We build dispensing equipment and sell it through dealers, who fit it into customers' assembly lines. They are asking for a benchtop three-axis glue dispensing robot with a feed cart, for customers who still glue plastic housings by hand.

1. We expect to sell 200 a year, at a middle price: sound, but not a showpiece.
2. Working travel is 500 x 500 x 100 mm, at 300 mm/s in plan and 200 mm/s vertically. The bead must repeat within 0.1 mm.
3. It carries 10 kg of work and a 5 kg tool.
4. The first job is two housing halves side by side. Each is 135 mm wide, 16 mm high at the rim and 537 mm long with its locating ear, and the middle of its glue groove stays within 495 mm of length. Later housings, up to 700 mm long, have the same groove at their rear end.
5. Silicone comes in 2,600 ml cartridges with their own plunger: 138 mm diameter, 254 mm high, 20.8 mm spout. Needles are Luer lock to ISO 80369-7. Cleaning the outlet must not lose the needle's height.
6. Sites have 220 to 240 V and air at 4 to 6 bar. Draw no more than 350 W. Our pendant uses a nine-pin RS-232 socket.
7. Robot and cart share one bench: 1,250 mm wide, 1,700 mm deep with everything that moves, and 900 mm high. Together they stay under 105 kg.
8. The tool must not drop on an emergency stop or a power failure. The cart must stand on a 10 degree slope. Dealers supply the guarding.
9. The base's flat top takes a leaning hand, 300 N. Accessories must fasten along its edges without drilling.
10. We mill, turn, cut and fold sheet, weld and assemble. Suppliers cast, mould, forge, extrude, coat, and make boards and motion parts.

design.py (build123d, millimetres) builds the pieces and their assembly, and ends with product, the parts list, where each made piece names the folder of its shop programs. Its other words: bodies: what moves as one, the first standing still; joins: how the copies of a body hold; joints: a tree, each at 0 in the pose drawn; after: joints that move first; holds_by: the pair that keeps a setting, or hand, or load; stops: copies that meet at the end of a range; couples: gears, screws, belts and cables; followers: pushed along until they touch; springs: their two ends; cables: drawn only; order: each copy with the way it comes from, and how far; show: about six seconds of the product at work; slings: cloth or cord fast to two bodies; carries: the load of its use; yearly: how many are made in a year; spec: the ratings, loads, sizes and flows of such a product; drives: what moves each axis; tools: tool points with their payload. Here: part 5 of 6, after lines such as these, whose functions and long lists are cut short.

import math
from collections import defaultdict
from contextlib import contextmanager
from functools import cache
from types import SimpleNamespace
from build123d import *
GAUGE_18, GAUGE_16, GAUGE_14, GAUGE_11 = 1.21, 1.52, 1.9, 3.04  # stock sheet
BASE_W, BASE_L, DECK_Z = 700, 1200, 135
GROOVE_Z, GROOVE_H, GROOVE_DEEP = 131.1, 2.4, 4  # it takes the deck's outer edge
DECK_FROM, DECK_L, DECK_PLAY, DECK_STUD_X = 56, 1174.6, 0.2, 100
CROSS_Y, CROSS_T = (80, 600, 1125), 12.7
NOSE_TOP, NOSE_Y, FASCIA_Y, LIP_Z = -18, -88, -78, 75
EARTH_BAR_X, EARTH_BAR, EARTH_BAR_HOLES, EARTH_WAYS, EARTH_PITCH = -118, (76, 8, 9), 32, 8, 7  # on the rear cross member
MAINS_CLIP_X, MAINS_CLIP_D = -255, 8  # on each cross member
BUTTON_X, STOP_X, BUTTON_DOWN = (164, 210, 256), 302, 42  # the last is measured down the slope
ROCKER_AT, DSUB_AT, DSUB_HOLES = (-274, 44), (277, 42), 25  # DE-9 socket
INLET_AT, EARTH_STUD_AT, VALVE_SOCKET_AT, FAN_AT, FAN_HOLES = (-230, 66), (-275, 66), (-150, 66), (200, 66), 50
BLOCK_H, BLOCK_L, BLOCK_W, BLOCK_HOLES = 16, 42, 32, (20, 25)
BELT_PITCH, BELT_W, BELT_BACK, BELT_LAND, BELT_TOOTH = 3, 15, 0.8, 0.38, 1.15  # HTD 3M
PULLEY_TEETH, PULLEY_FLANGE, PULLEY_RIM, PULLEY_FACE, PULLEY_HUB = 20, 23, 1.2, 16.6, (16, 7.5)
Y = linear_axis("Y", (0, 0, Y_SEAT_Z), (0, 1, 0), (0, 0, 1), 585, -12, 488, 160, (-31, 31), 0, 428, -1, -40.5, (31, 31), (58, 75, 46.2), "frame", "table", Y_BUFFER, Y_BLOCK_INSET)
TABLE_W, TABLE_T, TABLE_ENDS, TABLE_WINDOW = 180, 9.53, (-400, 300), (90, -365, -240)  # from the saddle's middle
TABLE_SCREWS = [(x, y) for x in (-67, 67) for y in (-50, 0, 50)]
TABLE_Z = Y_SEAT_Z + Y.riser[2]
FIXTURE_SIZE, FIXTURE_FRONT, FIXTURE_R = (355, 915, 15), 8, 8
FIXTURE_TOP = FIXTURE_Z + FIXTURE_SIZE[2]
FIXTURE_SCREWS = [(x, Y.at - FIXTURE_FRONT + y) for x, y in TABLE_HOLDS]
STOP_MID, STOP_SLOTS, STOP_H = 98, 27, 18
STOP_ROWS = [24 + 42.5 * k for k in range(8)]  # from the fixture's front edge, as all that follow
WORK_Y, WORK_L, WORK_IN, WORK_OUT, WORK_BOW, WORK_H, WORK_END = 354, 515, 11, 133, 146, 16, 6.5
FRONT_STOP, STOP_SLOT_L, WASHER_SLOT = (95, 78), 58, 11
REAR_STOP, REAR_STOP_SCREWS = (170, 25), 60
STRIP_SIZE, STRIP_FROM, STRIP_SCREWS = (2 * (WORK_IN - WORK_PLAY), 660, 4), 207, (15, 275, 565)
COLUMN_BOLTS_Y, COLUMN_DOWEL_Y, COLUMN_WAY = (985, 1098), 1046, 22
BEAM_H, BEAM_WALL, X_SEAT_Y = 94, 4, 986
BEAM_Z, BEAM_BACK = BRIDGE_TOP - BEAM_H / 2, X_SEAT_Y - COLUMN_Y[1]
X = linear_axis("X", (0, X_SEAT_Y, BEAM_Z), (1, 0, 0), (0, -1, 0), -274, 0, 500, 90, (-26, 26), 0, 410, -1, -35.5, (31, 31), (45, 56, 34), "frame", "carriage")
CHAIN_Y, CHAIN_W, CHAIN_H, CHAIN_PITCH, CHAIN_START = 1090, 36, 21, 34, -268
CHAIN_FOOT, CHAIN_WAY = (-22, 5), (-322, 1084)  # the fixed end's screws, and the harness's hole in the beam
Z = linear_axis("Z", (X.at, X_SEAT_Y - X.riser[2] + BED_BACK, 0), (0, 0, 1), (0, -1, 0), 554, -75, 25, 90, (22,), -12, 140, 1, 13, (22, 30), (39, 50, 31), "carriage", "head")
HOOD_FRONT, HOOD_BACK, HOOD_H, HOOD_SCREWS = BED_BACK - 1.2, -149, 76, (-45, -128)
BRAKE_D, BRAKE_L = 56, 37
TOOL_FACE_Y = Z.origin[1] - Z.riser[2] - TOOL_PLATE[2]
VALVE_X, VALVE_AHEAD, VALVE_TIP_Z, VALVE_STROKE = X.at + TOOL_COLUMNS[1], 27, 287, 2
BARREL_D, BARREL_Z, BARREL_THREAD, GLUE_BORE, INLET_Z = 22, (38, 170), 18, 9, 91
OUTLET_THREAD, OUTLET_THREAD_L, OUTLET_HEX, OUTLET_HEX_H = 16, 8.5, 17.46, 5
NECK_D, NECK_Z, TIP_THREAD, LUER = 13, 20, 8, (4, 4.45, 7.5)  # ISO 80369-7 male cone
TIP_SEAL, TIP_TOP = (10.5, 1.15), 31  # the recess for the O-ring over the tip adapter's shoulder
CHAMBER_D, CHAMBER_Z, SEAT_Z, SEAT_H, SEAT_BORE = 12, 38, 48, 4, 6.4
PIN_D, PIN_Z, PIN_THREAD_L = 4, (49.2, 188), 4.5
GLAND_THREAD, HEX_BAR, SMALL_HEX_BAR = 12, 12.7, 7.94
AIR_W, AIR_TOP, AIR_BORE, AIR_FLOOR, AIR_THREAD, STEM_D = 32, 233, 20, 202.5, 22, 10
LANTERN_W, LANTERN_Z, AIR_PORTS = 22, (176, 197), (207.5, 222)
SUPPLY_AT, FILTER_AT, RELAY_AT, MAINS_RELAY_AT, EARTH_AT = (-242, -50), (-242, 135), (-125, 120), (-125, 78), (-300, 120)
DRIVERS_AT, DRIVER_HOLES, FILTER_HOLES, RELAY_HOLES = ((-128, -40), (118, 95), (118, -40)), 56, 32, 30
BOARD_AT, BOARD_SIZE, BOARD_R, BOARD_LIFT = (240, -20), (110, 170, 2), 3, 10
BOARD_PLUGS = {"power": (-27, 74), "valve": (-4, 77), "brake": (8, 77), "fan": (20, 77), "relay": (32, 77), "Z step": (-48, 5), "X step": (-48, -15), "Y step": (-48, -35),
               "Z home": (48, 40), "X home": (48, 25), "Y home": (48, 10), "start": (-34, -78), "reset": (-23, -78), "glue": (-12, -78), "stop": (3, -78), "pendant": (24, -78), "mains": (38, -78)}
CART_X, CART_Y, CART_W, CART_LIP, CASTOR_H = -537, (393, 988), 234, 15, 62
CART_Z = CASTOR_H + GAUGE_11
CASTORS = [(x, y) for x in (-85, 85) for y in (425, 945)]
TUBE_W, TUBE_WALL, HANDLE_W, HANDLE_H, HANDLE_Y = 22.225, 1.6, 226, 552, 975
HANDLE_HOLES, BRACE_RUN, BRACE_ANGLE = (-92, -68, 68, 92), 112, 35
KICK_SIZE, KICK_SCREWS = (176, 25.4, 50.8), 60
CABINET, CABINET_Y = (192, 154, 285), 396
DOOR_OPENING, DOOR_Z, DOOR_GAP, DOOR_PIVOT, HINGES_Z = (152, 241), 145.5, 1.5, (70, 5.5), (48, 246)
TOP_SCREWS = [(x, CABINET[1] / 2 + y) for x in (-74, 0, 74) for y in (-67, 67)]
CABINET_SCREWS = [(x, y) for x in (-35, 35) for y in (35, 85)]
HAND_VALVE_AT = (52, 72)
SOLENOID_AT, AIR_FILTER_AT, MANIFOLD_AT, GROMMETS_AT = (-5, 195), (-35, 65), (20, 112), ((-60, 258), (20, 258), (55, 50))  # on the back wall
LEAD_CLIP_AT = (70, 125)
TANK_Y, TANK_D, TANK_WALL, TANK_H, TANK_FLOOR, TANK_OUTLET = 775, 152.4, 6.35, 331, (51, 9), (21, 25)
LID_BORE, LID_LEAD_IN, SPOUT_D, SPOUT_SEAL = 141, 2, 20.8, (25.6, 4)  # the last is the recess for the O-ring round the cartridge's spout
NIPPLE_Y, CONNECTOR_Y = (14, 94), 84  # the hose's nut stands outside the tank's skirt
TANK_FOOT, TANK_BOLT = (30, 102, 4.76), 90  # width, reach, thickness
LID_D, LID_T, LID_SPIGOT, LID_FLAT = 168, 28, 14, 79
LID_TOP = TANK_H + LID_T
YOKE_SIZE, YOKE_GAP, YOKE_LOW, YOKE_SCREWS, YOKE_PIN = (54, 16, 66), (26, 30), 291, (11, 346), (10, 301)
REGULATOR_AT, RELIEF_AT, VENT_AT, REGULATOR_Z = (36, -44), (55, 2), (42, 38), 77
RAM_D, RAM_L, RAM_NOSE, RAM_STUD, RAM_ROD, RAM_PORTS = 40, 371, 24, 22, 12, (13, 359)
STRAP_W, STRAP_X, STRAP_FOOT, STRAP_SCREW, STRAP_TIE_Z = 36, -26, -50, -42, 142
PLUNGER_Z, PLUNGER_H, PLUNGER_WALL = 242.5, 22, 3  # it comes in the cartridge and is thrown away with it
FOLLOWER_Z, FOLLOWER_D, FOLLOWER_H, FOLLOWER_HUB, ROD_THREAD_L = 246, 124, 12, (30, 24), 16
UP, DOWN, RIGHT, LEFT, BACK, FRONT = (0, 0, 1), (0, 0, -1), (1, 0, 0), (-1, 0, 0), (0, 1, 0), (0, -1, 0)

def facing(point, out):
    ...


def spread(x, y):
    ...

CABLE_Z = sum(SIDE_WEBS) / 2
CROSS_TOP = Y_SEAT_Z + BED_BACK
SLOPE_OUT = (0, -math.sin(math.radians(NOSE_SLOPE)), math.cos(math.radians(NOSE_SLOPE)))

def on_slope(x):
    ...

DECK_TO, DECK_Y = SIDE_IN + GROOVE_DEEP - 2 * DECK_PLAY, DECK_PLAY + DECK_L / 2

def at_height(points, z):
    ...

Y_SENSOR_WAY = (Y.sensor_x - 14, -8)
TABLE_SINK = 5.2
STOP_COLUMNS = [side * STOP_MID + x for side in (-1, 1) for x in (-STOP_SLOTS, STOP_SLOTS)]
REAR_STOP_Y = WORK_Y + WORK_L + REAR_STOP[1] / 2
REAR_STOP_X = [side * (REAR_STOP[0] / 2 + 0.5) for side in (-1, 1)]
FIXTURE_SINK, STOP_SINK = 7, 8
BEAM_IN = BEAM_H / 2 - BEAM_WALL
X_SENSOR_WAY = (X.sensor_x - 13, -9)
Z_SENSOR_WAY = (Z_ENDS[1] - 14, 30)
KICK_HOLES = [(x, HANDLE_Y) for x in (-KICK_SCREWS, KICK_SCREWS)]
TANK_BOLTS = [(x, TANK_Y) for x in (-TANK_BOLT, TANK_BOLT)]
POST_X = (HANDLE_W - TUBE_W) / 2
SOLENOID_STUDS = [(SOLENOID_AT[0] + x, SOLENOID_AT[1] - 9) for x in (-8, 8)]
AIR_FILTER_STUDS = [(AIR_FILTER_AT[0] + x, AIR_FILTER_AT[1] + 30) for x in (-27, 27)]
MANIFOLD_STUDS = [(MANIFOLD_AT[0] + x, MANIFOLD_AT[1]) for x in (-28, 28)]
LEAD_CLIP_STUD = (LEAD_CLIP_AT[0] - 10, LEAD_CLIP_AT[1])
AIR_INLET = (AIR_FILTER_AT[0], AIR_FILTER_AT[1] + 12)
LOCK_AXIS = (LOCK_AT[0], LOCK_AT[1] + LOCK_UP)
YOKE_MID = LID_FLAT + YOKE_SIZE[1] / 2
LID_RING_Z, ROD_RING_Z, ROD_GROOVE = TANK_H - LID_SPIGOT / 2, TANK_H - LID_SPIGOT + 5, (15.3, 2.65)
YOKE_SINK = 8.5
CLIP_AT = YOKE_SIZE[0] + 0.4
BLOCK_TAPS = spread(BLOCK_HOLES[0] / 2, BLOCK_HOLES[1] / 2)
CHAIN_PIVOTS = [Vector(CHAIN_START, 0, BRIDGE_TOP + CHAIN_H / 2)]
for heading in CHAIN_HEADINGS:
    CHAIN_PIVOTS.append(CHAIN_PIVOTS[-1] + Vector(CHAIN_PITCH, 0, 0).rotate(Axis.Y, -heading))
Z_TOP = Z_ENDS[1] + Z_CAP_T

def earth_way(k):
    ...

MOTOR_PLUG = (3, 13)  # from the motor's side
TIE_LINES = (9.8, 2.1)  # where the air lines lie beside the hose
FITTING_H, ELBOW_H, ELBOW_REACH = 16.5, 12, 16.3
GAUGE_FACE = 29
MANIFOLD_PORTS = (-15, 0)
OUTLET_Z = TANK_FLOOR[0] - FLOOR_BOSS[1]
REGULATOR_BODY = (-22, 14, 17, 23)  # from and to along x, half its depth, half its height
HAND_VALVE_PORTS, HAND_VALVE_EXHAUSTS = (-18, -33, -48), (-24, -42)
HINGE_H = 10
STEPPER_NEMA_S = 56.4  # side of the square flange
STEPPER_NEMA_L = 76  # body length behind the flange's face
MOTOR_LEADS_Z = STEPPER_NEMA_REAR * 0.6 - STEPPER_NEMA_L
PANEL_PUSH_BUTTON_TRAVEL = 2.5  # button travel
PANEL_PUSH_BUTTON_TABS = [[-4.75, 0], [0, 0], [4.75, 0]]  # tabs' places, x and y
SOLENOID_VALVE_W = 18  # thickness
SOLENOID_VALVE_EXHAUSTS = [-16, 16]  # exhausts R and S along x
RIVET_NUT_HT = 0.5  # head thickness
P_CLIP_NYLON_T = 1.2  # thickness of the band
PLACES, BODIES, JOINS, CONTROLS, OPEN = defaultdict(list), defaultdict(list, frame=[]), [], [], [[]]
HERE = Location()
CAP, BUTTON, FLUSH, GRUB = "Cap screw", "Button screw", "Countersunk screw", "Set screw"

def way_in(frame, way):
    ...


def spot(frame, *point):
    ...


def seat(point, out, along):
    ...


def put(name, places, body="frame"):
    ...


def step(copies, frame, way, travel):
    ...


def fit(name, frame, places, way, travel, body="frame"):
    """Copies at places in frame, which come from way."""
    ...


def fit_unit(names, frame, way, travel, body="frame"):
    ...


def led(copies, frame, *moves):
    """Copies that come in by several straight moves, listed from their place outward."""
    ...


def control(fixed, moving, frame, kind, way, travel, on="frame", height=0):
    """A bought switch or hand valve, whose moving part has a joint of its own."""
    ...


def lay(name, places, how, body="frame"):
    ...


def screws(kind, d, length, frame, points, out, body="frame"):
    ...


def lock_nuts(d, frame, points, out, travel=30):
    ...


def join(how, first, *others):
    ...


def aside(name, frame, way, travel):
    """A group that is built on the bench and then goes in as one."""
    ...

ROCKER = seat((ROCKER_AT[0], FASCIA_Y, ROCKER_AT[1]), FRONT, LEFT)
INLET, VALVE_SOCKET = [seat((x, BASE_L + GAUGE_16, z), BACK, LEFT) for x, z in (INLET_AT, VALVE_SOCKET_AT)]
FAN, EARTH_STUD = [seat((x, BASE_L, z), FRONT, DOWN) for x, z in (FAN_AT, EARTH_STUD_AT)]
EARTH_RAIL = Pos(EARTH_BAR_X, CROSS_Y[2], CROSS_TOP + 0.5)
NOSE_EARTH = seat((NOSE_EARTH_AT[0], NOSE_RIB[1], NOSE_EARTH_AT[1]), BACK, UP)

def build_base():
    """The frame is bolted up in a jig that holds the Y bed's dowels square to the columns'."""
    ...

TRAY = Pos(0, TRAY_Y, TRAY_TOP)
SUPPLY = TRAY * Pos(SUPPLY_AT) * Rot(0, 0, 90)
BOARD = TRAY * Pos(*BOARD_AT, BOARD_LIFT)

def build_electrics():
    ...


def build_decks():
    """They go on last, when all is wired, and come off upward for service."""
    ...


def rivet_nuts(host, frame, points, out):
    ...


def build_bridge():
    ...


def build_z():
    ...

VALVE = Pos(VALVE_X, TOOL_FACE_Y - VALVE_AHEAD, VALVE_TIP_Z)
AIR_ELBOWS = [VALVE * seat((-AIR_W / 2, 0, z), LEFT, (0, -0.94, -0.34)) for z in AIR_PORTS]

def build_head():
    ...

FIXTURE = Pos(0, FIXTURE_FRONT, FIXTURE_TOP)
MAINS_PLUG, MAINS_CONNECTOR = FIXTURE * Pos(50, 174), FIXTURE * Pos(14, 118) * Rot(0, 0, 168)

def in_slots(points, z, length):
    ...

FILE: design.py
def build_table():
    at = Pos(0, Y.at, TABLE_Z)
    fit("Table", at, HERE, UP, 30, "table")
    screws(CAP, 5, 16, at, at_height(TABLE_SCREWS, TABLE_T - TABLE_SINK), UP, "table")
    plate, = fit("Fixture plate", FIXTURE, Pos(0, 0, -FIXTURE_SIZE[2]), UP, 30, "table")
    in_slots(FIXTURE_SCREWS, -FIXTURE_SINK, 16)
    fit("Centre strip", FIXTURE, Pos(0, STRIP_FROM), UP, 30, "table")
    screws(FLUSH, 4, 16, FIXTURE, [(0, STRIP_FROM + y, STRIP_SIZE[2]) for y in STRIP_SCREWS], UP, "table")
    fit("Rear stop", FIXTURE, [Pos(x, REAR_STOP_Y) for x in REAR_STOP_X], UP, 30, "table")
    fit("Front stop", FIXTURE, [Pos(x, WORK_Y - FRONT_STOP[1] / 2) for x in (-STOP_MID, STOP_MID)], UP, 30, "table")
    screws(CAP, 5, 20, FIXTURE, [(x + d, REAR_STOP_Y, STOP_H - STOP_SINK) for x in REAR_STOP_X for d in (-REAR_STOP_SCREWS, REAR_STOP_SCREWS)], UP, "table")
    in_slots([(x, STOP_ROWS[-1]) for x in STOP_COLUMNS], STOP_H - STOP_SINK, 25)
    for name, at in (("Left housing", FIXTURE * Pos(0, WORK_Y)), ("Right housing", FIXTURE * Pos(0, WORK_Y)), ("Mains connector", MAINS_CONNECTOR)):
        join("rests", *fit(name, at, HERE, UP, 30, "table"), plate)
    join("rests", fit_unit(["Mains plug", "Mains plug pins"], MAINS_PLUG, UP, 30, "table")[0], plate)


CART = Pos(CART_X, 0, CART_Z)
BOX, TANK = CART * Pos(0, CABINET_Y), CART * Pos(0, TANK_Y)
LID = TANK * Pos(0, 0, LID_TOP)
WALL = BOX * seat((0, CABINET[1] - GAUGE_16, 0), FRONT, RIGHT)  # the inside of the cabinet's back
SOLENOID, AIR_FILTER, MANIFOLD = [WALL * Pos(p) for p in (SOLENOID_AT, AIR_FILTER_AT, MANIFOLD_AT)]
HAND_VALVE = BOX * Pos(*HAND_VALVE_AT, CABINET[2])
LOCK = BOX * seat((LOCK_AXIS[0], 0, LOCK_AXIS[1]), FRONT, RIGHT)
REGULATOR = LID * Pos(REGULATOR_AT)
SOLENOID_PORTS = [SOLENOID * facing((x, y, 9), (0, y, 0)) for x, y in ((-9.5, 13.5), (9.5, 13.5), (0, -13.5))]
RAM_FITTINGS = [LID * facing((0, RAM_D / 2 - 2, z), BACK) for z in RAM_PORTS]
REGULATOR_PORT = REGULATOR * facing((0, -REGULATOR_BODY[2], REGULATOR_Z - 6), FRONT)
RAM_FEED = REGULATOR * facing((REGULATOR_BODY[0], 0, REGULATOR_Z), LEFT)


def push_in(at, tube=6):
    step(put(f"Air fitting {tube}", at) + put(f"Air fitting {tube} collar", at * Pos(0, 0, FITTING_H)), at, UP, 20)


def build_cabinet():
    wrap, = fit("Cabinet wrap", BOX, HERE, FRONT, 30)
    join("weld", wrap, *fit("Door stop", BOX, Pos(-DOOR_OPENING[0] / 2 - 4, GAUGE_16, DOOR_Z - 60), BACK, 30))  # spot welds
    leaves = fit("Hinge leaf", BOX, [Pos(0, 0, z) for z in HINGES_Z], BACK, CABINET[1])
    join("weld", wrap, *leaves)
    with aside("cabinet back", BOX, BACK, CABINET[1] + 10):
        back, = fit("Cabinet back", BOX, HERE, BACK, 30)
        join("press", back, *fit("Clinch nut M3", BOX, [facing((*p, CABINET[2] - GAUGE_16), DOWN) for p in TOP_SCREWS], DOWN, 10))
        for name, points in (("Stud M3x25", SOLENOID_STUDS), ("Stud M3x8", AIR_FILTER_STUDS + MANIFOLD_STUDS), ("Stud M4x10", [LEAD_CLIP_STUD])):
            join("press", back, *fit(name, WALL, [Pos(x, y, -GAUGE_16) for x, y in points], DOWN, 35))
    join("weld", wrap, back)  # seams, ground flush
    lay("Grommet", [BOX * facing((x, CABINET[1], z), BACK) for x, z in GROMMETS_AT], "opened")
    with aside("solenoid valve", SOLENOID, UP, CABINET[1] + 20):
        fit_unit(["Solenoid valve body", "Solenoid valve ends", "Solenoid valve coil"], SOLENOID, UP, 30)
        for at, tube in zip(SOLENOID_PORTS, (4, 4, 6)):
            push_in(at, tube)
        fit("Silencer", SOLENOID, [facing((x, -13.5, 9), FRONT) for x in SOLENOID_VALVE_EXHAUSTS], FRONT, 20)
    lock_nuts(3, WALL, at_height(SOLENOID_STUDS, SOLENOID_VALVE_W), UP, CABINET[1] + 20)
    led(put("Air filter", AIR_FILTER), WALL, (0, 0, 60), (0, 25, 0), (0, 0, CABINET[1]))
    fit("Air manifold", MANIFOLD, HERE, UP, CABINET[1] + 20)
    lock_nuts(3, WALL, at_height(AIR_FILTER_STUDS + MANIFOLD_STUDS, 2), UP, CABINET[1] + 20)
    fit("Lead clip", WALL, Pos(LEAD_CLIP_AT) * Rot(0, 0, 180), UP, CABINET[1] + 20)
    lock_nuts(4, WALL, [(*LEAD_CLIP_STUD, 2 * P_CLIP_NYLON_T + 0.2)], UP, CABINET[1] + 20)
    with aside("door", BOX, FRONT, 40):
        door, = fit("Cabinet door", BOX, HERE, FRONT, 30, "door")
        join("weld", door, *fit("Hinge knuckle", BOX, [Pos(0, 0, z) for z in HINGES_Z], BACK, 30, "door"))
        step(control("Lock body", "Lock button", LOCK, "slide", DOWN, 1.5, "door") + put("Lock handle", LOCK, "latch"), LOCK, UP, 30)
        fit("Lock body nut", LOCK, Pos(0, 0, -GAUGE_16 - 3), DOWN, 20, "door")
        fit("Lock tongue", LOCK, HERE, DOWN, 20, "latch")
        screws(BUTTON, 4, 6, LOCK, [(0, 0, -12.1)], DOWN, "latch")
    OPEN[-1][-1] = {"put": ["@door"], "turn": {"at": spot(BOX, DOOR_GAP - DOOR_OPENING[0] / 2, 0, 0), "axis": UP, "angle": -20}, "path": [(28, -10.2, 0), (0, -60, 0)]}  # tongue first
    for z, leaf in zip(HINGES_Z, leaves):  # through the top
        join("press", leaf, *led(put("Hinge pin", BOX * Pos(*DOOR_PIVOT, z)), BOX, (0, 0, 2 * HINGE_H + 2), (-30, 30, 0), (0, 0, CABINET[2])))


def build_tank():
    shell, = fit("Tank shell", TANK, HERE, UP, 30)
    join("weld", shell, *fit("Tank floor", TANK, Pos(0, 0, TANK_FLOOR[0]), DOWN, 70))  # a fillet all round, from below
    for turn in (0, 180):
        at = TANK * Rot(0, 0, turn)
        join("weld", shell, *fit("Tank foot", at, HERE, RIGHT, 30), *fit("Tank lug", at, HERE, FRONT, 30))
    fit("Outlet elbow", TANK, Pos(0, 0, OUTLET_Z), DOWN, 60)  # these and the lid's taper threads are sealed with PTFE tape
    for name, y in (("Outlet nipple", NIPPLE_Y[0]), ("Hose connector", CONNECTOR_Y)):
        fit(name, TANK, facing((0, y, TANK_OUTLET[0]), BACK), BACK, 90)
    lay("Spout O-ring", TANK * Pos(0, 0, sum(TANK_FLOOR) - SPOUT_SEAL[1] / 2), "opened")

def build_lid():
    lid, = fit("Tank lid", TANK, HERE, UP, 30)
    join("press", lid, *lay("Lid O-ring", TANK * Pos(0, 0, LID_RING_Z), "opened"))  # it grips its groove by its stretch
    lay("Rod O-ring", TANK * Pos(0, 0, ROD_RING_Z), "opened")
    for turn in (0, 180):
        at = TANK * Rot(0, 0, turn)
        fit("Lid yoke", at, HERE, FRONT, 30)
        screws(CAP, 8, 20, at, [(x, YOKE_SINK - LID_FLAT - YOKE_SIZE[1], YOKE_SCREWS[1]) for x in (-YOKE_SCREWS[0], YOKE_SCREWS[0])], FRONT)
    fit_unit(["Relief valve", "Relief valve cap"], LID * Pos(RELIEF_AT), UP, 30)
    fit_unit(["Vent valve", "Vent valve lever"], LID * Pos(VENT_AT), UP, 30)
    step(put("Regulator", REGULATOR) + put("Regulator knob", REGULATOR * facing((REGULATOR_BODY[1] + 64, 0, REGULATOR_Z), RIGHT)), LID, UP, 30)
    at = REGULATOR * Pos(0, 0, REGULATOR_Z + REGULATOR_BODY[3])
    step(put("Gauge", at) + put("Gauge dial", at * Pos(0, 0, GAUGE_FACE)), at, UP, 30)
    push_in(REGULATOR_PORT)
    push_in(RAM_FEED)
    step(put("Ram cylinder", LID) + put("Ram rod", LID, "follower"), LID, UP, 140)
    for at in RAM_FITTINGS:
        push_in(at)
    fit("Ram strap", LID, HERE, UP, 40)
    fit("Ram nut", LID, Pos(0, 0, RAM_L + GAUGE_14), UP, 40)
    screws(BUTTON, 5, 10, LID, [(STRAP_SCREW, 0, GAUGE_14)], UP)
    join("tie", "Ram strap-1", *lay("Strap tie", LID * Pos(0, 0, STRAP_TIE_Z), "tied"))
    fit("Follower", TANK, Pos(0, 0, FOLLOWER_Z), DOWN, 30, "follower")


def build_cart():
    platform, = fit("Platform", CART, HERE, UP, 30)
    posts = fit("Handle post", CART, [Location((side * POST_X, HANDLE_Y, 0), (0, 0, 90 - 90 * side)) for side in (-1, 1)], UP, 30)
    join("weld", platform, *posts)
    join("weld", *fit("Handle bar", CART, seat((0, HANDLE_Y, HANDLE_H - TUBE_W / 2), RIGHT, UP), UP, 40), *posts)
    s, c = math.sin(math.radians(BRACE_ANGLE)), math.cos(math.radians(BRACE_ANGLE))
    for side, post in zip((-1, 1), posts):
        join("weld", *fit("Handle brace", CART, seat((side * POST_X, HANDLE_Y - TUBE_W / 2 - BRACE_RUN, 0), (0, c, s), (0, -s, c)), UP, 40), post, platform)
    with aside("kick rail", HERE, UP, 40):
        rail, = fit("Kick rail", CART, Pos(0, HANDLE_Y, KICK_SIZE[2] / 2 + RIVET_NUT_HT), UP, 40)
        rivet_nuts(rail, CART, at_height(KICK_HOLES, RIVET_NUT_HT), DOWN)
    screws(BUTTON, 4, 16, CART, at_height(KICK_HOLES, -GAUGE_11), DOWN)
    for x, y in CASTORS:
        kind = "Braked castor" if y > TANK_Y else "Castor"
        fit_unit([f"{kind} {part}" for part in ("head", "fork", "wheel")], CART * Location((x, y, -GAUGE_11), (0, 0, 90)), DOWN, 30)
    lock_nuts(8, CART, at_height(CASTORS, 0), UP)
    with aside("cabinet", HERE, UP, 40):
        build_cabinet()
    screws(BUTTON, 5, 12, BOX, at_height(CABINET_SCREWS, GAUGE_16), UP)
    lock_nuts(5, BOX, at_height(CABINET_SCREWS, -GAUGE_11), DOWN)
    with aside("cabinet top", HERE, UP, 80):
        fit("Cabinet top", BOX, Pos(0, 0, CABINET[2]), UP, 20)
        valve, knob = control("Hand valve", "Hand valve knob", HAND_VALVE, "slide", DOWN, 4)
        step([valve], HAND_VALVE, DOWN, 30)
        fit("Hand valve nut", HAND_VALVE, Pos(0, 0, GAUGE_16), UP, 20)
        step([knob], HAND_VALVE, UP, 30)
        fit("Exhaust throttle", HAND_VALVE, [facing((0, -16, z), FRONT) for z in HAND_VALVE_EXHAUSTS], FRONT, 20)
    screws(BUTTON, 3, 6, BOX, at_height(TOP_SCREWS, CABINET[2] + GAUGE_16), UP)
    with aside("tank", HERE, UP, 40):
        build_tank()
    screws(CAP, 6, 16, CART, at_height(TANK_BOLTS, TANK_FOOT[2]), UP)
    lock_nuts(6, CART, at_height(TANK_BOLTS, -GAUGE_11), DOWN)
    step(put("Cartridge", TANK * Pos(0, 0, sum(TANK_FLOOR))) + put("Cartridge plunger", TANK * Pos(0, 0, PLUNGER_Z), "plunger"), TANK, UP, TANK_H)
    with aside("lid", HERE, UP, 130):
        build_lid()
    for turn in (0, 180):
        at = TANK * Rot(0, 0, turn) * seat((-YOKE_SIZE[0] / 2, -YOKE_MID, YOKE_PIN[1]), RIGHT, BACK)
        pin, = fit("Yoke pin", at, HERE, DOWN, 70)
        join("snap", pin, *fit("Yoke clip", at, Pos(0, 0, CLIP_AT + 0.05), FRONT, 15))


build_base()
build_electrics()
build_bridge()
build_z()
build_head()
build_decks()
build_table()
build_cart()
fit("Valve plug", VALVE_SOCKET, HERE, UP, 30)


# ======== Cables, tubes and the glue hose
CABLES = []
BROWN, BLUE, EARTH, RED, BLACK, SHEATH, CLEAR_TUBE = "brown plastic", "blue plastic", "#7fb020 plastic", "red plastic", "black plastic", "grey plastic", "#d5dcda plastic"
HOOK_UP, WIRE, SIGNAL, CONTROL, MOTOR_LEAD, HOSE = 1.6, 2.6, 3, 4, 6, 16  # 0.25 and 1.5 mm2 core; 3 x 0.14; 4 x 0.25; 4 x 0.75 shielded


def station(body, point, way):
    return [body, [round(v, 2) for v in point], [round(v, 3) for v in way.normalized()]]


def run(d, *points, body="frame"):
    """Straight legs between the points, with bends of three diameters' radius and a little more."""
    points = [Vector(*p) for p in points]
    ways = [(b - a).normalized() for a, b in zip(points, points[1:])]
    stations = [station(body, points[0], ways[0])]
    for p, a, b in zip(points[1:], ways, ways[1:]):
        back = (3 * d + 0.8) * math.tan(math.radians(a.get_angle(b)) / 2)
        stations += [station(body, p - a * back, a), station(body, p + b * back, b)] if back > 0.3 else []
    return stations + [station(body, points[-1], ways[-1])]


def sweep_through(points, start=None, end=None, body="frame"):
    """A free curve through the points."""
    points = [Vector(*p) for p in points]
    ways = [(b - a).normalized() for a, b in zip(points, points[1:])]
    ways = [Vector(start or ways[0]), *[a + b for a, b in zip(ways, ways[1:])], Vector(end or ways[-1])]
    return [station(body, p, w) for p, w in zip(points, ways)]


def cable(d, finish, *parts):
    CABLES.append({"d": d, "finish": finish, "through": [s for part in parts for s in part]})


def wire(d, finish, *points):
    cable(d, finish, run(d, *points))


def up_from(point, z):
    return [point, (*point[:2], z)]


def down_to(point, z):
    return up_from(point, z)[::-1]


def plug(name, x=0):
    return spot(BOARD, BOARD_PLUGS[name][0] + x, BOARD_PLUGS[name][1], BOARD_SIZE[2] + 1)


def driver(a, y):
    """On a driver's plugs: power at -41 and -35, the motor at -22, the signals at 26."""
    x0, y0 = DRIVERS_AT[(Z, X, Y).index(a)]
    return spot(TRAY, x0 + 42, y0 + y, 26)


def supply(k, out=18):
    """From the supply's terminal k: 0 to 2 are +24 V, 3 to 5 are 0 V, then earth, neutral and live."""
    return [spot(SUPPLY, x, 9.5 * k - 49.75, 20.5) for x in (101, 101 + out)]


def relay(x, y, at=RELAY_AT):
    return spot(TRAY, at[0] + x, at[1] + y, 39)


def mains_filter(x, side):
    return [spot(TRAY, FILTER_AT[0] + x, FILTER_AT[1] + side * y, 16) for y in (30, 43)]


def motor_lead(a, out):
    return [spot(a.case, 0, -STEPPER_NEMA_S / 2 - MOTOR_PLUG[1] - k, MOTOR_LEADS_Z) for k in (out, 0)]


def to_sensor(a, way, below):
    """Through the bed's floor, and along the seat to the sensor."""
    if a is Z:  # round the stop block
        return [spot(a.frame, *way, below), spot(a.frame, *way, 7.5), spot(a.frame, way[0] - 2, a.sensor, 12), spot(a.frame, a.sensor_x + 3.5, a.sensor - 1, 9)]
    side = a.sensor + math.copysign(6.7, way[1] - a.sensor)
    return [spot(a.frame, *way, below), spot(a.frame, *way, 7), spot(a.frame, a.sensor_x + 2 * a.home, side, 7)]


def from_earth_bar(k, out):
    return [spot(EARTH_RAIL, earth_way(k), y, EARTH_BAR[2] / 2) for y in (0, out)]


def wire_mains():
    """Each tab takes one core, by a fully insulated, locking receptacle."""
    front, level = CROSS_Y[0] - 30, CROSS_TOP + P_CLIP_NYLON_T + MAINS_CLIP_D / 2
    for finish, side, k in ((BROWN, 1, 8), (BLUE, -1, 7)):
        x, tab = MAINS_CLIP_X - 1.4 * side, mains_filter(-12 * side, 1)
        wire(WIRE, finish, spot(INLET, 7 * side, 3, -32), spot(INLET, 7 * side, 3, -50), (x, CROSS_Y[2] + 25, level + 1.4), (x, front, level + 1.4), spot(ROCKER, 10, 5.5 * side, -50), spot(ROCKER, 10, 5.5 * side, -26))
        wire(WIRE, finish, spot(ROCKER, 0, 5.5 * side, -26), spot(ROCKER, 0, 5.5 * side, -50), (x, front, level - 1.4), (x, tab[1][1] - 60, level - 1.4), (*tab[1][:2], 68), *tab[::-1])
        wire(WIRE, finish, *supply(k, 14), (*supply(k, 14)[1][:2], 96 + 1.5 * side), *down_to(relay(15, 9 * side, MAINS_RELAY_AT), 96 + 1.5 * side))
    for finish, x, k in ((BROWN, -12, 8), (BLUE, 12, 7), (EARTH, 0, 6)):
        wire(WIRE, finish, *mains_filter(x, -1), *supply(k)[::-1])
    way = from_earth_bar(0, 25)
    wire(WIRE, EARTH, *way, (*way[1][:2], 80), spot(INLET, 0, 7, -47), spot(INLET, 0, 7, -32))
    way = from_earth_bar(1, 20)
    wire(WIRE, EARTH, *way, (way[1][0], BASE_L - 36, 92), *[spot(EARTH_STUD, x, 0, z) for x, z in ((-26, 36), (-22, 1.3), (-3.5, 1.3))])
    way = from_earth_bar(2, -35)
    wire(WIRE, EARTH, *way, (way[1][0], 1060, 56), (EARTH_AT[0] + 3, 1020, 56), *down_to(spot(TRAY, EARTH_AT[0] + 3, EARTH_AT[1], 2), 56))
    way = from_earth_bar(3, -35)
    wire(WIRE, EARTH, *way, (way[1][0], 1050, 47), (FILTER_AT[0], 1010, 47), mains_filter(0, 1)[0])
    wire(WIRE, EARTH, *from_earth_bar(4, front - CROSS_Y[2]), *[spot(NOSE_EARTH, 3.5, 0, z) for z in (30, 1.3)])
    for k, x in ((5, -DECK_STUD_X), (6, DECK_STUD_X)):  # each hangs in a bight, so that its deck can be lifted
        way = from_earth_bar(k, -30)
        across = [(way[1][0], 1075, 88), (x, 1075, 88), (x, 1020, 112)] if x > 0 else []
        wire(WIRE, EARTH, *way, *across, (x, 720, 112), (x, 690, 45), (x, 650, 45), *[(x, DECK_Y + y, GROOVE_Z - 1.3) for y in (40, 3.5)])


def wire_base():
    for k, x in ((2, -15), (1, 0)):
        wire(WIRE, RED, *supply(k), (*supply(k)[1][:2], 82 + k * 3), *down_to(relay(x, -9), 82 + k * 3))
    wire(WIRE, RED, *up_from(relay(0, 9), 98), *down_to(plug("power", 5.08), 98))
    for finish, k, x in ((RED, 0, -5.08), (BLACK, 3, 0)):
        wire(WIRE, finish, *supply(k, 28), (*supply(k, 28)[1][:2], 76 + k), *down_to(plug("power", x), 76 + k))
    for k, a in enumerate((Z, X, Y)):
        wire(WIRE, RED, *up_from(relay(-15, 9), 86 + 3 * k), *down_to(driver(a, -35), 86 + 3 * k))
        wire(WIRE, BLACK, *supply(5 - k, 15), (*supply(5 - k, 15)[1][:2], 71 + 3 * k), *down_to(driver(a, -41), 71 + 3 * k))
        wire(CONTROL, SHEATH, *up_from(plug(f"{a.name} step"), 80 - 4 * k), *down_to(driver(a, 26), 80 - 4 * k))
    for side in (-1, 1):
        wire(HOOK_UP, (BLACK, RED)[side > 0], *up_from(plug("relay", 1.25 * side), 92 + 1.5 * side), *down_to(relay(15, 9 * side), 92 + 1.5 * side))
        wire(HOOK_UP, RED, *up_from(plug("mains", 1.25 * side), 95 + side), *down_to(relay(0, 9 * side, MAINS_RELAY_AT), 95 + side))
    for name, x in zip(("start", "reset", "glue", "stop"), (*BUTTON_X, STOP_X)):
        at, tabs = seat(on_slope(x), SLOPE_OUT, RIGHT), spread(4.4, 6.6) if name == "stop" else PANEL_PUSH_BUTTON_TABS[::2]
        for k, tab in enumerate(tabs):
            pin = plug(name, 2.5 * k - 1.25 * (len(tabs) - 1))
            wire(HOOK_UP, (RED, BLACK)[k % 2], *up_from(pin, 70), (pin[0], CROSS_Y[1] - 60, 70), (pin[0], CROSS_Y[0] - 30, 56), spot(at, *tab, -58), spot(at, *tab, -34))
    lane = plug("pendant")[0]
    wire(CONTROL, SHEATH, *up_from(plug("pendant"), 70), (lane, CROSS_Y[1] - 60, 70), (lane, CROSS_Y[0] - 30, 46), *[(DSUB_AT[0], FASCIA_Y + y, DSUB_AT[1]) for y in (50, 6)])
    wire(SIGNAL, BLACK, *up_from(plug("fan"), 72), (145, CROSS_Y[2] - 40, 72), spot(FAN, 0, -58, 18), spot(FAN, 0, -42, 1.6))
    wire(CONTROL, SHEATH, *up_from(plug("valve"), 94), (plug("valve")[0], 1005, 94), (VALVE_SOCKET_AT[0], 1005, 94), spot(VALVE_SOCKET, 0, 0, -120), spot(VALVE_SOCKET, 0, 0, -10))
    wire(MOTOR_LEAD, BLACK, *up_from(driver(Y, -22), 82), (driver(Y, -22)[0], 860, 82), (80, 1060, 52), (80, Y.motor, 47), *motor_lead(Y, 14))
    sensor = to_sensor(Y, Y_SENSOR_WAY, -62)
    wire(SIGNAL, SHEATH, *up_from(plug("Y home"), 90), (60, 680, 90), (sensor[0][0], CROSS_Y[1] + 40, sensor[0][2]), *sensor)


def up_the_column(start, z, y_off, z_off):
    """From the tray, through the left side and up the left column into the beam."""
    y, x = COLUMN_DOWEL_Y + y_off, -BASE_W / 2 - 20 + z_off
    return [*up_from(start, z), (start[0], 985 + y_off, z), (-170, 985 + y_off, z), (-285, y, CABLE_Z + z_off), (x, y, CABLE_Z + z_off), (x, y, BEAM_Z - z_off)]


def wire_bridge():
    way = up_the_column(driver(X, -22), 84, -6.5, 0)
    floor = BEAM_Z - BEAM_IN + 4
    wire(MOTOR_LEAD, BLACK, *way, (-280, *way[-1][1:]), (-200, 1070, floor), (150, 1070, floor), *motor_lead(X, 35))
    way = up_the_column(plug("X home"), 80, 0, -5)
    wire(SIGNAL, SHEATH, *way, *to_sensor(X, X_SENSOR_WAY, X_SEAT_Y - COLUMN_DOWEL_Y))
    hood, brake = Z_TOP - HOOD_H, spot(Z.motor_at, -BRAKE_D / 2, 0, -STEPPER_NEMA_L - 15)
    sensor = to_sensor(Z, Z_SENSOR_WAY, -70)
    for d, finish, way, across, end in (
        (MOTOR_LEAD, BLACK, up_the_column(driver(Z, -22), 88, 6.5, 0), 5, motor_lead(Z, 26)),
        (3.5, BLACK, up_the_column(plug("brake"), 97, 0, 5), -1, down_to(brake, hood - 20)),
        (SIGNAL, BLACK, up_the_column(plug("Z home"), 76, 0, 0), -5.5, [(*sensor[0][:2], hood - 20), *sensor]),
    ):
        y, level = CHAIN_Y + across, way[-1][2]
        chain = [p + Vector(0, y, 0) for p in CHAIN_PIVOTS]
        cable(d, finish,
              run(d, *way, (CHAIN_WAY[0], *way[-1][1:]), (CHAIN_WAY[0], CHAIN_WAY[1] + across + 2, level), (CHAIN_WAY[0], CHAIN_WAY[1] + across, chain[0].Z), (CHAIN_START - 12, y, chain[0].Z), chain[0]),
              sweep_through(chain[9:16], RIGHT, chain[-1] - chain[12] + Vector(0, 0, -30))[:-1],
              run(d, chain[-1], (X.at - 26, y, chain[-1].Z), (X.at - 26, y, hood + 8), (X.at - 20, y - 34, hood - 24), *end, body="carriage"))


def in_cabinet(*points):
    return [spot(WALL, *p) for p in points]


def mouth(at, out=20):
    """Into a push-in fitting from outside."""
    return [spot(at, 0, 0, FITTING_H + z) for z in (out, -10)]


# The loop behind the tank is the slack for the X travel
HOSE_ARCH = [(-560, 1020, 185), (-590, 1125, 225), (-582, 1162, 305), (-540, 1100, 375), (-496, 1030, 430), (-480, 1003, 555), (-497, 1003, 625), (-526, 995, 700), (-541, 972, 758), (-530, 935, 781), (-495, 900, 781), (-448, 885, 761)]
HOSE_DROP = [(-336, 860, 656), (-291, 852, 591), (-268, 855, 516), (-265, 856, 445), spot(VALVE, 29, 0, INLET_Z + 17)]


def tie(points, toward, body):
    """A cable tie at the middle one of three points of the hose; it holds the two air lines on the side toward."""
    a, b, c = map(Vector, points)
    way = ((b - a).normalized() + (c - b).normalized()).normalized()
    place = seat(b, way, Vector(toward) - way * Vector(toward).dot(way))
    lay("Cable tie", place, "tied", body)
    return place


TIES = [tie([*HOSE_ARCH[-2:], HOSE_DROP[0]], (-0.3, -1, -0.3), "frame"), tie(HOSE_DROP[:3], (-0.2, -1, 0), "head"), tie(HOSE_DROP[2:], (1, -1, 0), "head")]
ARCH_TIES = {k: tie(HOSE_ARCH[k - 1:k + 2], (-0.7, -0.9, -0.4), "frame") for k in (4, 8)}


def pipe_cart():
    ports = [[spot(MANIFOLD, x, y, 9) for y in (2, 34)] for x in MANIFOLD_PORTS]
    hand = [[spot(HAND_VALVE, 0, y, z) for y in (6, 38)] for z in HAND_VALVE_PORTS]
    (ram_x, high), (feed_x, _), (low_x, low) = GROMMETS_AT
    wire(6, BLUE, spot(AIR_FILTER, 10, 12, 22), *in_cabinet((MANIFOLD_AT[0], AIR_INLET[1], 9)), spot(MANIFOLD, 0, -2, 9))
    wire(6, BLUE, ports[0][0], spot(MANIFOLD, MANIFOLD_PORTS[0], 22, 9), *mouth(SOLENOID_PORTS[2], 12))
    cable(6, CLEAR_TUBE, run(6, hand[2][0], *in_cabinet((HAND_VALVE_AT[0], CABINET[2] + HAND_VALVE_PORTS[2], 40), (feed_x + 6.5, high, 22), (feed_x + 6.5, high, -8))),
          sweep_through([(-523, 600, 350), (-548, 632, 428), (-586, 696, 490), mouth(RAM_FEED)[0]], (-0.2, 0.6, 0.8), RIGHT), sweep_through(mouth(RAM_FEED))[1:])
    cable(6, CLEAR_TUBE, run(6, *ports[1], *in_cabinet((feed_x, 175, 45), (feed_x, high, 45), (feed_x, high, -8))),
          sweep_through([(-530, 600, 352), (-535, 628, 420), (-512, 655, 478), mouth(REGULATOR_PORT, 6)[0]], (-0.2, 0.6, 0.8), BACK), sweep_through(mouth(REGULATOR_PORT))[1:])
    for port, at, z, way in (
        (hand[0], RAM_FITTINGS[1], 4, [(-617, 590, 362), (-607, 598, 401), (-566, 625, 450), (-512, 668, 530), (-495, 700, 606), (-523, 722, 663), (-556, 738, 717), (-576, 770, 762)]),
        (hand[1], RAM_FITTINGS[0], -4, [(-617, 598, 360), (-607, 606, 400), (-572, 645, 450), (-572, 720, 462)]),
    ):
        out, end = mouth(at, 28)
        turn = [(out[0] - 42, end[1], out[2]), (out[0] - 42, *out[1:]), out, end]
        cable(6, CLEAR_TUBE, run(6, *port, *in_cabinet((ram_x, high + z, 42), (ram_x, high + z, -5))), sweep_through([*way, turn[0]], (-0.1, 0.4, 0.9), BACK), run(6, *turn)[1:])
    for finish, at, elbow, side in ((BLACK, SOLENOID_PORTS[0], AIR_ELBOWS[0], -1), (CLEAR_TUBE, SOLENOID_PORTS[1], AIR_ELBOWS[1], 1)):
        x, beside = SOLENOID_AT[0] + 9.5 * side, Vector(-7 + 3 * side, -9 + 2 * side, -4)
        tied = [spot(at, TIE_LINES[0], side * TIE_LINES[1], 0) for at in TIES]
        arch = [spot(ARCH_TIES[k], TIE_LINES[0], -side * TIE_LINES[1], 0) if k in ARCH_TIES else Vector(p) + beside for k, p in enumerate(HOSE_ARCH)]
        end = [spot(elbow, ELBOW_REACH + k, 0, ELBOW_H) for k in (8, -10)]
        cable(4, finish, run(4, *mouth(at)[::-1], *in_cabinet((x, 245, 60), (x, low + 4, 60), (low_x + 3 * side, low + 4, 35), (low_x + 3 * side, low + 4, -8))),
              sweep_through([Vector(p) + Vector(0, 0, 2.5 * side) for p in ((-465, 680, 98), (-442, 745, 104), (-440, 795, 155), (-468, 860, 228), (-540, 985, 222))] + arch[1:-1] + tied[:1], end=way_in(TIES[0], UP)),
              sweep_through([Vector(tied[1]) + Vector(HOSE_DROP[0]) - Vector(HOSE_DROP[1]), tied[1], (-264 + 2 * side, 844, 516), tied[2]], end=way_in(TIES[2], UP), body="head")[:-1],
              sweep_through([tied[2], *[Vector(p) + Vector(0, 2.2 * side, 2.2 * side) for p in ((-252, 838, 408), (-270, 815, 402), (-296, 808, 440), (-318, 810, 472))], *end], way_in(TIES[2], UP), body="head"))
    gland, clipped = SOLENOID_AT[0] + 72, [(LEAD_CLIP_AT[0], LEAD_CLIP_AT[1] + y, P_CLIP_NYLON_T + CONTROL / 2) for y in (25, -25)]
    cable(CONTROL, BLACK, run(CONTROL, *in_cabinet((gland - 15, SOLENOID_AT[1] + 27.5, 9), (gland + 18, SOLENOID_AT[1] + 27.5, 9), (gland + 18, 172, 9), *clipped, (low_x + 3, 74, 32), (low_x, low - 4, 32), (low_x, low - 4, -25)),
                              (-635, 680, CART_Z + 4), (-640, 735, CART_Z + 20), (-632, 815, CART_Z + 20), (-600, 900, CART_Z + 20), (-590, 950, CART_Z + 58), (-585, 1005, CART_Z + 58), (-570, 1100, 2.5), (-480, 1175, 2.5),
                              (-405, 1085, 2.5), (-368, 1110, 2.5), (-365, 1240, 2.5), (-300, 1300, 2.5), (-190, 1300, 2.5), spot(VALVE_SOCKET, 0, 0, 70), spot(VALVE_SOCKET, 0, 0, 30)))
    outlet = [spot(TANK, 0, CONNECTOR_Y + y, TANK_OUTLET[0]) for y in (20, 31)]
    cable(HOSE, "#dfe6f0 plastic", sweep_through(outlet)[:1], sweep_through([outlet[1], (-540, 945, 122), *HOSE_ARCH], BACK, way_in(TIES[0], UP)), sweep_through(HOSE_DROP, end=DOWN, body="head"))


def lay_mains_lead():
    coil = [(-20, 186, 8), (-62, 208, 7), (-94, 196, 7), (-105, 161, 8), (-86, 129, 10), (-50, 132, 14), (-14, 180, 25), (14, 226, 14), (48, 240, 5), (72, 215, 4), (78, 165, 5),
            (68, 122, 12), (40, 106, 23), (8, 120, 23.5), (-12, 160, 17), (-38, 224, 13), (-76, 243, 4), (-110, 215, 4), (-116, 152, 4), (-94, 116, 4), (-56, 118, 6)]
    cable(7, "black rubber", sweep_through([spot(MAINS_PLUG, -30, 0, 9), *[spot(FIXTURE, *p) for p in coil], spot(MAINS_CONNECTOR, 30, 0, 9)], LEFT, way_in(MAINS_CONNECTOR, LEFT), "table"))


wire_mains()
wire_base()
wire_bridge()
pipe_cart()
lay_mains_lead()


def over(x, y):
    """The axes' values that bring the nozzle over a place on the fixture."""
    return {"X": round(x - VALVE_X, 1), "Y": round(TOOL_FACE_Y - VALVE_AHEAD - FIXTURE_FRONT - y, 1)}


BEAD_IN, BEAD_OUT, BEAD_Y = WORK_IN + 4.5, WORK_OUT - 4.5, (WORK_Y + WORK_END + 4.5, WORK_Y + WORK_L - WORK_END - 4.5)
NOZZLE_DOWN = round(FIXTURE_TOP + WORK_H + 2 - VALVE_TIP_Z, 1)
SHOW = [
    {"move": {"start button": PANEL_PUSH_BUTTON_TRAVEL}, "seconds": 0.2},
    {"move": {"start button": 0, **over(-BEAD_OUT, BEAD_Y[1])}, "seconds": 0.8},
    {"move": {"Z": NOZZLE_DOWN}, "seconds": 0.6},
    {"move": {"valve": VALVE_STROKE}, "seconds": 0.1},
    *[{"move": {**over(-BEAD_OUT - (WORK_BOW - WORK_OUT) * k * (4 - k) / 4, BEAD_Y[1] + (BEAD_Y[0] - BEAD_Y[1]) * k / 4), "ram": -0.18 * k}, "seconds": 0.42, "steady": True} for k in (1, 2, 3, 4)],
    {"move": {**over(-BEAD_IN, BEAD_Y[0]), "ram": -0.9}, "seconds": 0.4, "steady": True},
    {"move": {**over(-BEAD_IN, BEAD_Y[1]), "ram": -1.62}, "seconds": 1.65, "steady": True},
    {"move": {**over(-BEAD_OUT, BEAD_Y[1]), "ram": -1.8}, "seconds": 0.4, "steady": True},
    {"move": {"valve": 0}, "seconds": 0.1},
    {"move": {"X": 0, "Y": 0, "Z": 0}, "seconds": 0.8},
]
SPEC = {
    "grams": 92000,
    "volts": 230,
    "watts": 350,
    "loads": [{"in": "Tank shell-1", "bar": 7}, {"in": "Valve barrel-1", "bar": 30}],  # the relief valve's setting, and the valve's rating
    "flows": [{"of": "silicone glue", "bar": 6, "in": spot(VALVE, 29, 0, INLET_Z + 12), "out": spot(VALVE, 0, 0, 2), "open": {"valve": VALVE_STROKE}, "shut": {"valve": 0}, "bore": 2}],
}


EXTRUDED, PLATE, ALU_SHEET, STEEL_SHEET, STEEL = "aluminium 6063-T6", "aluminium 6061-T6", "aluminium 5052-H32", "steel DC01", "mild steel S235"
ANODISED, WHITE, GREY, ORANGE = "#d9dbe0 anodised aluminium", "#eef0f6 paint", "#a6a7a6 paint", "#d2601a plastic"


def made(folder, material, finish, **more):
    return {"folder": folder, "material": material, "finish": finish, **more}


def bought(name, material, finish, grams, **more):
    return {"bought": name, "material": material, "finish": finish, "grams": grams, **more}


def thread(male, d, pitch, start, end):
    return {"male": male, "d": d, "pitch": pitch, "from": start, "to": end}


def axial(male, d, pitch, start, end):
    return thread(male, d, pitch, (0, 0, start), (0, 0, end))


def guide(a):
    return f"profile rail and carriage miniature 15, standard, {a.rail_l:g} long, 4.61 kN"


MOTOR = "NEMA 23 stepper motor 56 x 76, D shaft 8 x 42, 1.9 N m, 2.8 A, with plug"
BRAKED_MOTOR = MOTOR + " and power-off brake 2 N m 24 V 9 W"
IDLER = "idler pulley HTD 3M, 20 teeth, 15 mm belt, with two ball bearings, bore 5"
CARTRIDGE = "glue cartridge 2,600 ml with its plunger"
PIECES = {
    "Left side": made("left_side", EXTRUDED, ANODISED),
    "Right side": made("right_side", EXTRUDED, ANODISED),
    "Front profile": made("front_profile", EXTRUDED, ANODISED),
    "Y bed": made("y_bed", EXTRUDED, ANODISED),
    "Y cover": made("y_cover", EXTRUDED, ANODISED),
    "Left column": made("left_column", EXTRUDED, ANODISED),
    "Right column": made("right_column", EXTRUDED, ANODISED),
    "Beam": made("beam", EXTRUDED, ANODISED),
    "X cover": made("x_cover", EXTRUDED, ANODISED),
    "Z body": made("z_body", EXTRUDED, ANODISED),
    "Z cover": made("z_cover", EXTRUDED, ANODISED),
    "Cross member": made("cross_member", PLATE, ANODISED),
    "Y saddle": made("y_saddle", PLATE, ANODISED),
    "X saddle": made("x_saddle", PLATE, ANODISED),
    "Z saddle": made("z_saddle", PLATE, ANODISED),
    "Cover post": made("cover_post", PLATE, ANODISED),
    "Table": made("table", PLATE, ANODISED),
    "Pulley cage": made("pulley_cage", PLATE, ANODISED),
    "Idler fork": made("idler_fork", PLATE, ANODISED),
    "Tension anchor": made("tension_anchor", PLATE, ANODISED),
    "Stop block": made("stop_block", PLATE, ANODISED),
    "Belt clamp": made("belt_clamp", PLATE, ANODISED),
    "Z bottom cap": made("z_bottom_cap", PLATE, ANODISED),
    "Z top plate": made("z_top_plate", PLATE, ANODISED),
    "Tool plate": made("tool_plate", PLATE, ANODISED),
    "Valve clamp": made("valve_clamp", PLATE, ANODISED),
    "Valve clamp cap": made("valve_clamp_cap", PLATE, ANODISED),
    "Lid yoke": made("lid_yoke", PLATE, ANODISED),
    "End plate": made("end_plate", ALU_SHEET, ANODISED),
    "Y end plate": made("y_end_plate", ALU_SHEET, ANODISED),
    "Column cap": made("column_cap", ALU_SHEET, ANODISED),
    "Chain bracket": made("chain_bracket", ALU_SHEET, ANODISED),
    "Clamp plate": made("clamp_plate", PLATE, ANODISED),
    "Deck": made("deck", ALU_SHEET, "#a9aeb8 paint"),
    "Deck bearer": made("deck_bearer", ALU_SHEET, "aluminium"),
    "Power tray": made("power_tray", ALU_SHEET, "aluminium"),
    "Control tray": made("control_tray", ALU_SHEET, "aluminium"),
    "Floor": made("floor", ALU_SHEET, "aluminium"),
    "Home flag": made("home_flag", STEEL_SHEET, "zinc steel"),
    "Rear panel": made("rear_panel", STEEL_SHEET, "#c9ccd2 paint"),
    "Motor hatch": made("motor_hatch", STEEL_SHEET, "#c9ccd2 paint"),
    "Motor hood": made("motor_hood", STEEL_SHEET, "#c9ccd2 paint"),
    "Hood side": made("hood_side", STEEL_SHEET, "#c9ccd2 paint"),
    "Pendant holder": made("pendant_holder", STEEL_SHEET, WHITE),
    "Cabinet wrap": made("cabinet_wrap", STEEL_SHEET, WHITE),
    "Cabinet back": made("cabinet_back", STEEL_SHEET, WHITE),
    "Cabinet door": made("cabinet_door", STEEL_SHEET, WHITE),
    "Door stop": made("door_stop", STEEL_SHEET, WHITE),
    "Fixture plate": made("fixture_plate", "phenolic laminate", ORANGE),
    "Front stop": made("front_stop", "phenolic laminate", ORANGE),
    "Rear stop": made("rear_stop", "phenolic laminate", ORANGE),
    "Centre strip": made("centre_strip", "phenolic laminate", ORANGE),
    "Controller board": made("controller_board", "FR4", "green plastic"),
    "Valve barrel": made("valve_barrel", PLATE, ANODISED, threads=[axial(False, OUTLET_THREAD, 1, BARREL_Z[0], BARREL_Z[0] + OUTLET_THREAD_L), axial(True, BARREL_THREAD, 1, BARREL_Z[1] + 2, LANTERN_Z[0]), axial(False, GLAND_THREAD, 1, LANTERN_Z[0], LANTERN_Z[0] - 10)]),
    "Outlet cap": made("outlet_cap", PLATE, ANODISED, threads=[axial(True, OUTLET_THREAD, 1, BARREL_Z[0] + 2, SEAT_Z - 2.5), axial(False, TIP_THREAD, 1, NECK_Z + TIP_SEAL[1], TIP_TOP + 2)]),
    "Air body": made("air_body", PLATE, ANODISED, threads=[axial(False, BARREL_THREAD, 1, BARREL_Z[1], LANTERN_Z[0]), axial(False, AIR_THREAD, 1, AIR_TOP - 2.2, AIR_TOP - 7.8)]),
    "Air cap": made("air_cap", PLATE, ANODISED, threads=[axial(True, AIR_THREAD, 1, AIR_TOP - 6.2, AIR_TOP - 2.15)]),

    "Tip adapter": made("tip_adapter", "stainless steel 303", "stainless steel", threads=[axial(True, TIP_THREAD, 1, NECK_Z + 2, TIP_TOP)]),
    "Valve pin": made("valve_pin", "stainless steel 303", "stainless steel", threads=[axial(True, 3, 0.5, PIN_Z[0] - PIN_THREAD_L, PIN_Z[0] - 1.1), axial(True, 3, 0.5, PIN_Z[1] + 1.1, PIN_Z[1] + PIN_THREAD_L)]),
    "Pin head": made("pin_head", "stainless steel 303", "stainless steel", threads=[axial(False, 3, 0.5, PIN_Z[0], PIN_Z[0] - PIN_THREAD_L - 0.8)]),
    "Piston": made("piston", "stainless steel 303", "stainless steel", threads=[axial(False, 3, 0.5, PIN_Z[1], PIN_Z[1] + PIN_THREAD_L + 0.8)]),
    "Valve spring": made("valve_spring", "spring steel", "zinc steel"),
    "Yoke pin": made("yoke_pin", "alloy steel 42CrMo4", "zinc steel"),
    "Packing nut": made("packing_nut", "brass C360", "brass", threads=[axial(True, GLAND_THREAD, 1, LANTERN_Z[0] - 7.5, LANTERN_Z[0])]),
    "Valve seat": made("valve_seat", "PTFE", "white plastic"),
    "Seal cup": made("seal_cup", "PTFE", "white plastic"),
    "Platform": made("platform", STEEL, GREY),
    "Handle post": made("handle_post", STEEL, GREY),
    "Handle bar": made("handle_bar", STEEL, GREY),
    "Handle brace": made("handle_brace", STEEL, GREY),
    "Tank shell": made("tank_shell", STEEL, GREY),
    "Tank floor": made("tank_floor", STEEL, GREY),
    "Tank foot": made("tank_foot", STEEL, GREY),
    "Tank lug": made("tank_lug", STEEL, GREY),
    "Kick rail": made("kick_rail", STEEL, "black paint"),
    "Cabinet top": made("cabinet_top", "stainless steel 304", "#55585a stainless steel"),
    "Tank lid": made("tank_lid", PLATE, "#b4b6b6 anodised aluminium"),
    "Follower": made("follower", "acetal (POM)", "white plastic"),
    "Ram strap": made("ram_strap", STEEL_SHEET, "copper"),
    "Y rail": bought(guide(Y), "bearing steel", "ground steel", round(1.06 * Y.rail_l)),
    "Y guide block": bought(guide(Y), "bearing steel", "ground steel", 59, threads=[thread(False, 3, 0.5, (x, y, BLOCK_H), (x, y, BLOCK_H - 4)) for x, y in BLOCK_TAPS]),
    "Y belt": bought(f"timing belt HTD 3M, steel cord, 15 wide, open, cut {Y.teeth * BELT_PITCH} long", "rubber", "black rubber", round(0.11 * Y.teeth), flexible=True),
    "X rail": bought(guide(X), "bearing steel", "ground steel", round(1.06 * X.rail_l)),
    "X guide block": bought(guide(X), "bearing steel", "ground steel", 59, threads=[thread(False, 3, 0.5, (x, y, BLOCK_H), (x, y, BLOCK_H - 4)) for x, y in BLOCK_TAPS]),
    "X belt": bought(f"timing belt HTD 3M, steel cord, 15 wide, open, cut {X.teeth * BELT_PITCH} long", "rubber", "black rubber", round(0.11 * X.teeth), flexible=True),
    "Z rail": bought(guide(Z), "bearing steel", "ground steel", round(1.06 * Z.rail_l)),
    "Z guide block": bought(guide(Z), "bearing steel", "ground steel", 59, threads=[thread(False, 3, 0.5, (x, y, BLOCK_H), (x, y, BLOCK_H - 4)) for x, y in BLOCK_TAPS]),
    "Z belt": bought(f"timing belt HTD 3M, steel cord, 15 wide, open, cut {Z.teeth * BELT_PITCH} long", "rubber", "black rubber", round(0.11 * Z.teeth), flexible=True),
    "Motor stator": {"bought": MOTOR, "material": "laminated steel", "finish": "black paint", "grams": 934.8},
    "Z motor stator": {"bought": BRAKED_MOTOR, "material": "laminated steel", "finish": "black paint", "grams": 934.8},
    "Motor caps": {"bought": MOTOR, "material": "die-cast aluminium", "finish": "aluminium", "grams": 105.8},
    "Z motor caps": {"bought": BRAKED_MOTOR, "material": "die-cast aluminium", "finish": "aluminium", "grams": 105.8},
    "Motor leads": {"bought": MOTOR, "material": "copper wire in pvc", "finish": "red plastic", "grams": 0.36},
    "Z motor leads": {"bought": BRAKED_MOTOR, "material": "copper wire in pvc", "finish": "red plastic", "grams": 0.36},
    "Motor plug": bought(MOTOR, "pa66", "white plastic", 2),
    "Z motor plug": bought(BRAKED_MOTOR, "pa66", "white plastic", 2),
    "Motor shaft": {"bought": MOTOR, "material": "stainless steel 303", "finish": "ground steel", "grams": 17.6},
    "Z motor shaft": {"bought": BRAKED_MOTOR, "material": "stainless steel 303", "finish": "ground steel", "grams": 17.6},
    "Z motor brake": bought(BRAKED_MOTOR, "steel", "black paint", 450),
    "Pulley": bought("timing pulley HTD 3M, 20 teeth, 15 mm belt, bore 8", "aluminium 6061", "aluminium", 14, threads=[thread(False, 4, 0.7, (4 * x, 4 * y, PULLEY_HUB[1] / 2), (8 * x, 8 * y, PULLEY_HUB[1] / 2)) for x, y, _ in (RIGHT, BACK)]),
    "Motor end bearing inner ring": {"bought": "BEARING 688"},
    "Motor end bearing outer ring": {"bought": "BEARING 688"},
    "Far end bearing inner ring": {"bought": "BEARING 698"},
    "Far end bearing outer ring": {"bought": "BEARING 698"},
    "Idler": bought(IDLER, "aluminium 6061", "aluminium", 9),
    "Idler bearing inner ring": bought(IDLER, "bearing steel", "ground steel", 0.9),
    "Idler bearing outer ring": bought(IDLER, "bearing steel", "ground steel", 1.2),
    "Idler spacer": bought(IDLER, "steel", "ground steel", 1.1),
    "Idler pin": {"bought": "ISO2338 5x32"},
    "Dowel": {"bought": "ISO2338 4x10"},
    "Column dowel": {"bought": "ISO2338 6x16"},
    "Buffer": bought("polyurethane buffer 8 x 8, steel stud M3 x 6", "polyurethane", "black plastic", 1, threads=[axial(True, 3, 0.5, 0, -6)]),
    "Y buffer": bought("polyurethane buffer 12 x 10, 90 Shore A, steel stud M3 x 6", "polyurethane", "black plastic", 2, threads=[axial(True, 3, 0.5, 0, -6)]),
    "Home sensor": bought("slotted photo sensor, 5 mm gap, NPN, 24 V 15 mA", "pbt", "black plastic", 3),
    "Cable chain": bought("cable chain 15 x 30, pitch 34, with end brackets and their M4 inserts", "pa6", "#141414 plastic", 260, flexible=True),
    "Chain end": bought("cable chain 15 x 30, pitch 34, with end brackets and their M4 inserts", "pa6", "#141414 plastic", 9, threads=[thread(False, 4, 0.7, (X.at, y, Z_TOP), (X.at, y, Z_TOP - 5)) for y in (-CHAIN_FOOT[1], CHAIN_FOOT[1])]),
    "Button body": {"bought": "panel push button 19 mm, momentary, flush, 5 A", "material": "stainless steel 304", "finish": "stainless steel", "grams": 21.6, "threads": [{"male": True, "d": 19, "pitch": 1, "from": [0.0, 0.0, 0.0], "to": [0.0, 0.0, -16.0]}]},
    "Button nut": {"bought": "panel push button 19 mm, momentary, flush, 5 A", "material": "nickel brass", "finish": "nickel", "grams": 4.2, "threads": [{"male": False, "d": 19, "pitch": 1, "from": [0.0, 0.0, -2.0], "to": [0.0, 0.0, -5.0]}]},
    "Start button": {"bought": "panel push button 19 mm, momentary, flush, 5 A", "material": "stainless steel 304", "finish": "#12b56a plastic", "grams": 3.6},
    "Reset button": {"bought": "panel push button 19 mm, momentary, flush, 5 A", "material": "stainless steel 304", "finish": "#e6dc3c plastic", "grams": 3.6},
    "Glue button": {"bought": "panel push button 19 mm, momentary, flush, 5 A", "material": "stainless steel 304", "finish": "#e0203c plastic", "grams": 3.6},
    "Stop button body": {"bought": "emergency stop button 16 mm, 30 mm head, twist release, 2 NC", "material": "pa6", "finish": "black plastic", "grams": 5, "threads": [{"male": True, "d": 16, "pitch": 1, "from": [0.0, 0.0, -9.5], "to": [0.0, 0.0, -0.5]}]},
    "Stop button head": {"bought": "emergency stop button 16 mm, 30 mm head, twist release, 2 NC", "material": "pa6", "finish": "red plastic", "grams": 6},
    "Stop button nut": {"bought": "emergency stop button 16 mm, 30 mm head, twist release, 2 NC", "material": "pa6", "finish": "grey plastic", "grams": 1.5, "threads": [{"male": False, "d": 16, "pitch": 1, "from": [0.0, 0.0, -5.9], "to": [0.0, 0.0, -2.0]}]},
    "Stop button contacts": {"bought": "emergency stop button 16 mm, 30 mm head, twist release, 2 NC", "material": "pa6", "finish": "grey plastic", "grams": 5},
    "Mains switch": {"bought": "lit rocker switch 31 x 25, cut-out 28.5 x 22, 2-pole, 16 A, 230 V", "material": "pa66", "finish": "black plastic", "grams": 11.2},
    "Mains switch rocker": {"bought": "lit rocker switch 31 x 25, cut-out 28.5 x 22, 2-pole, 16 A, 230 V", "material": "pc", "finish": "red plastic", "grams": 3.8},
    "Mains inlet": {"bought": "IEC appliance inlet C14, 10 A, with fuse, snap-in, 1.5 mm panel", "material": "pa6", "finish": "black plastic", "grams": 17},
    "Fan frame": {"bought": "axial fan 60 x 60 x 25, 24 V, 38 m3/h", "material": "pbt, glass-filled", "finish": "black plastic", "grams": 37.7},
    "Fan rotor": {"bought": "axial fan 60 x 60 x 25, 24 V, 38 m3/h", "material": "pbt, glass-filled, on a steel ring magnet", "finish": "dark grey plastic", "grams": 26.0},
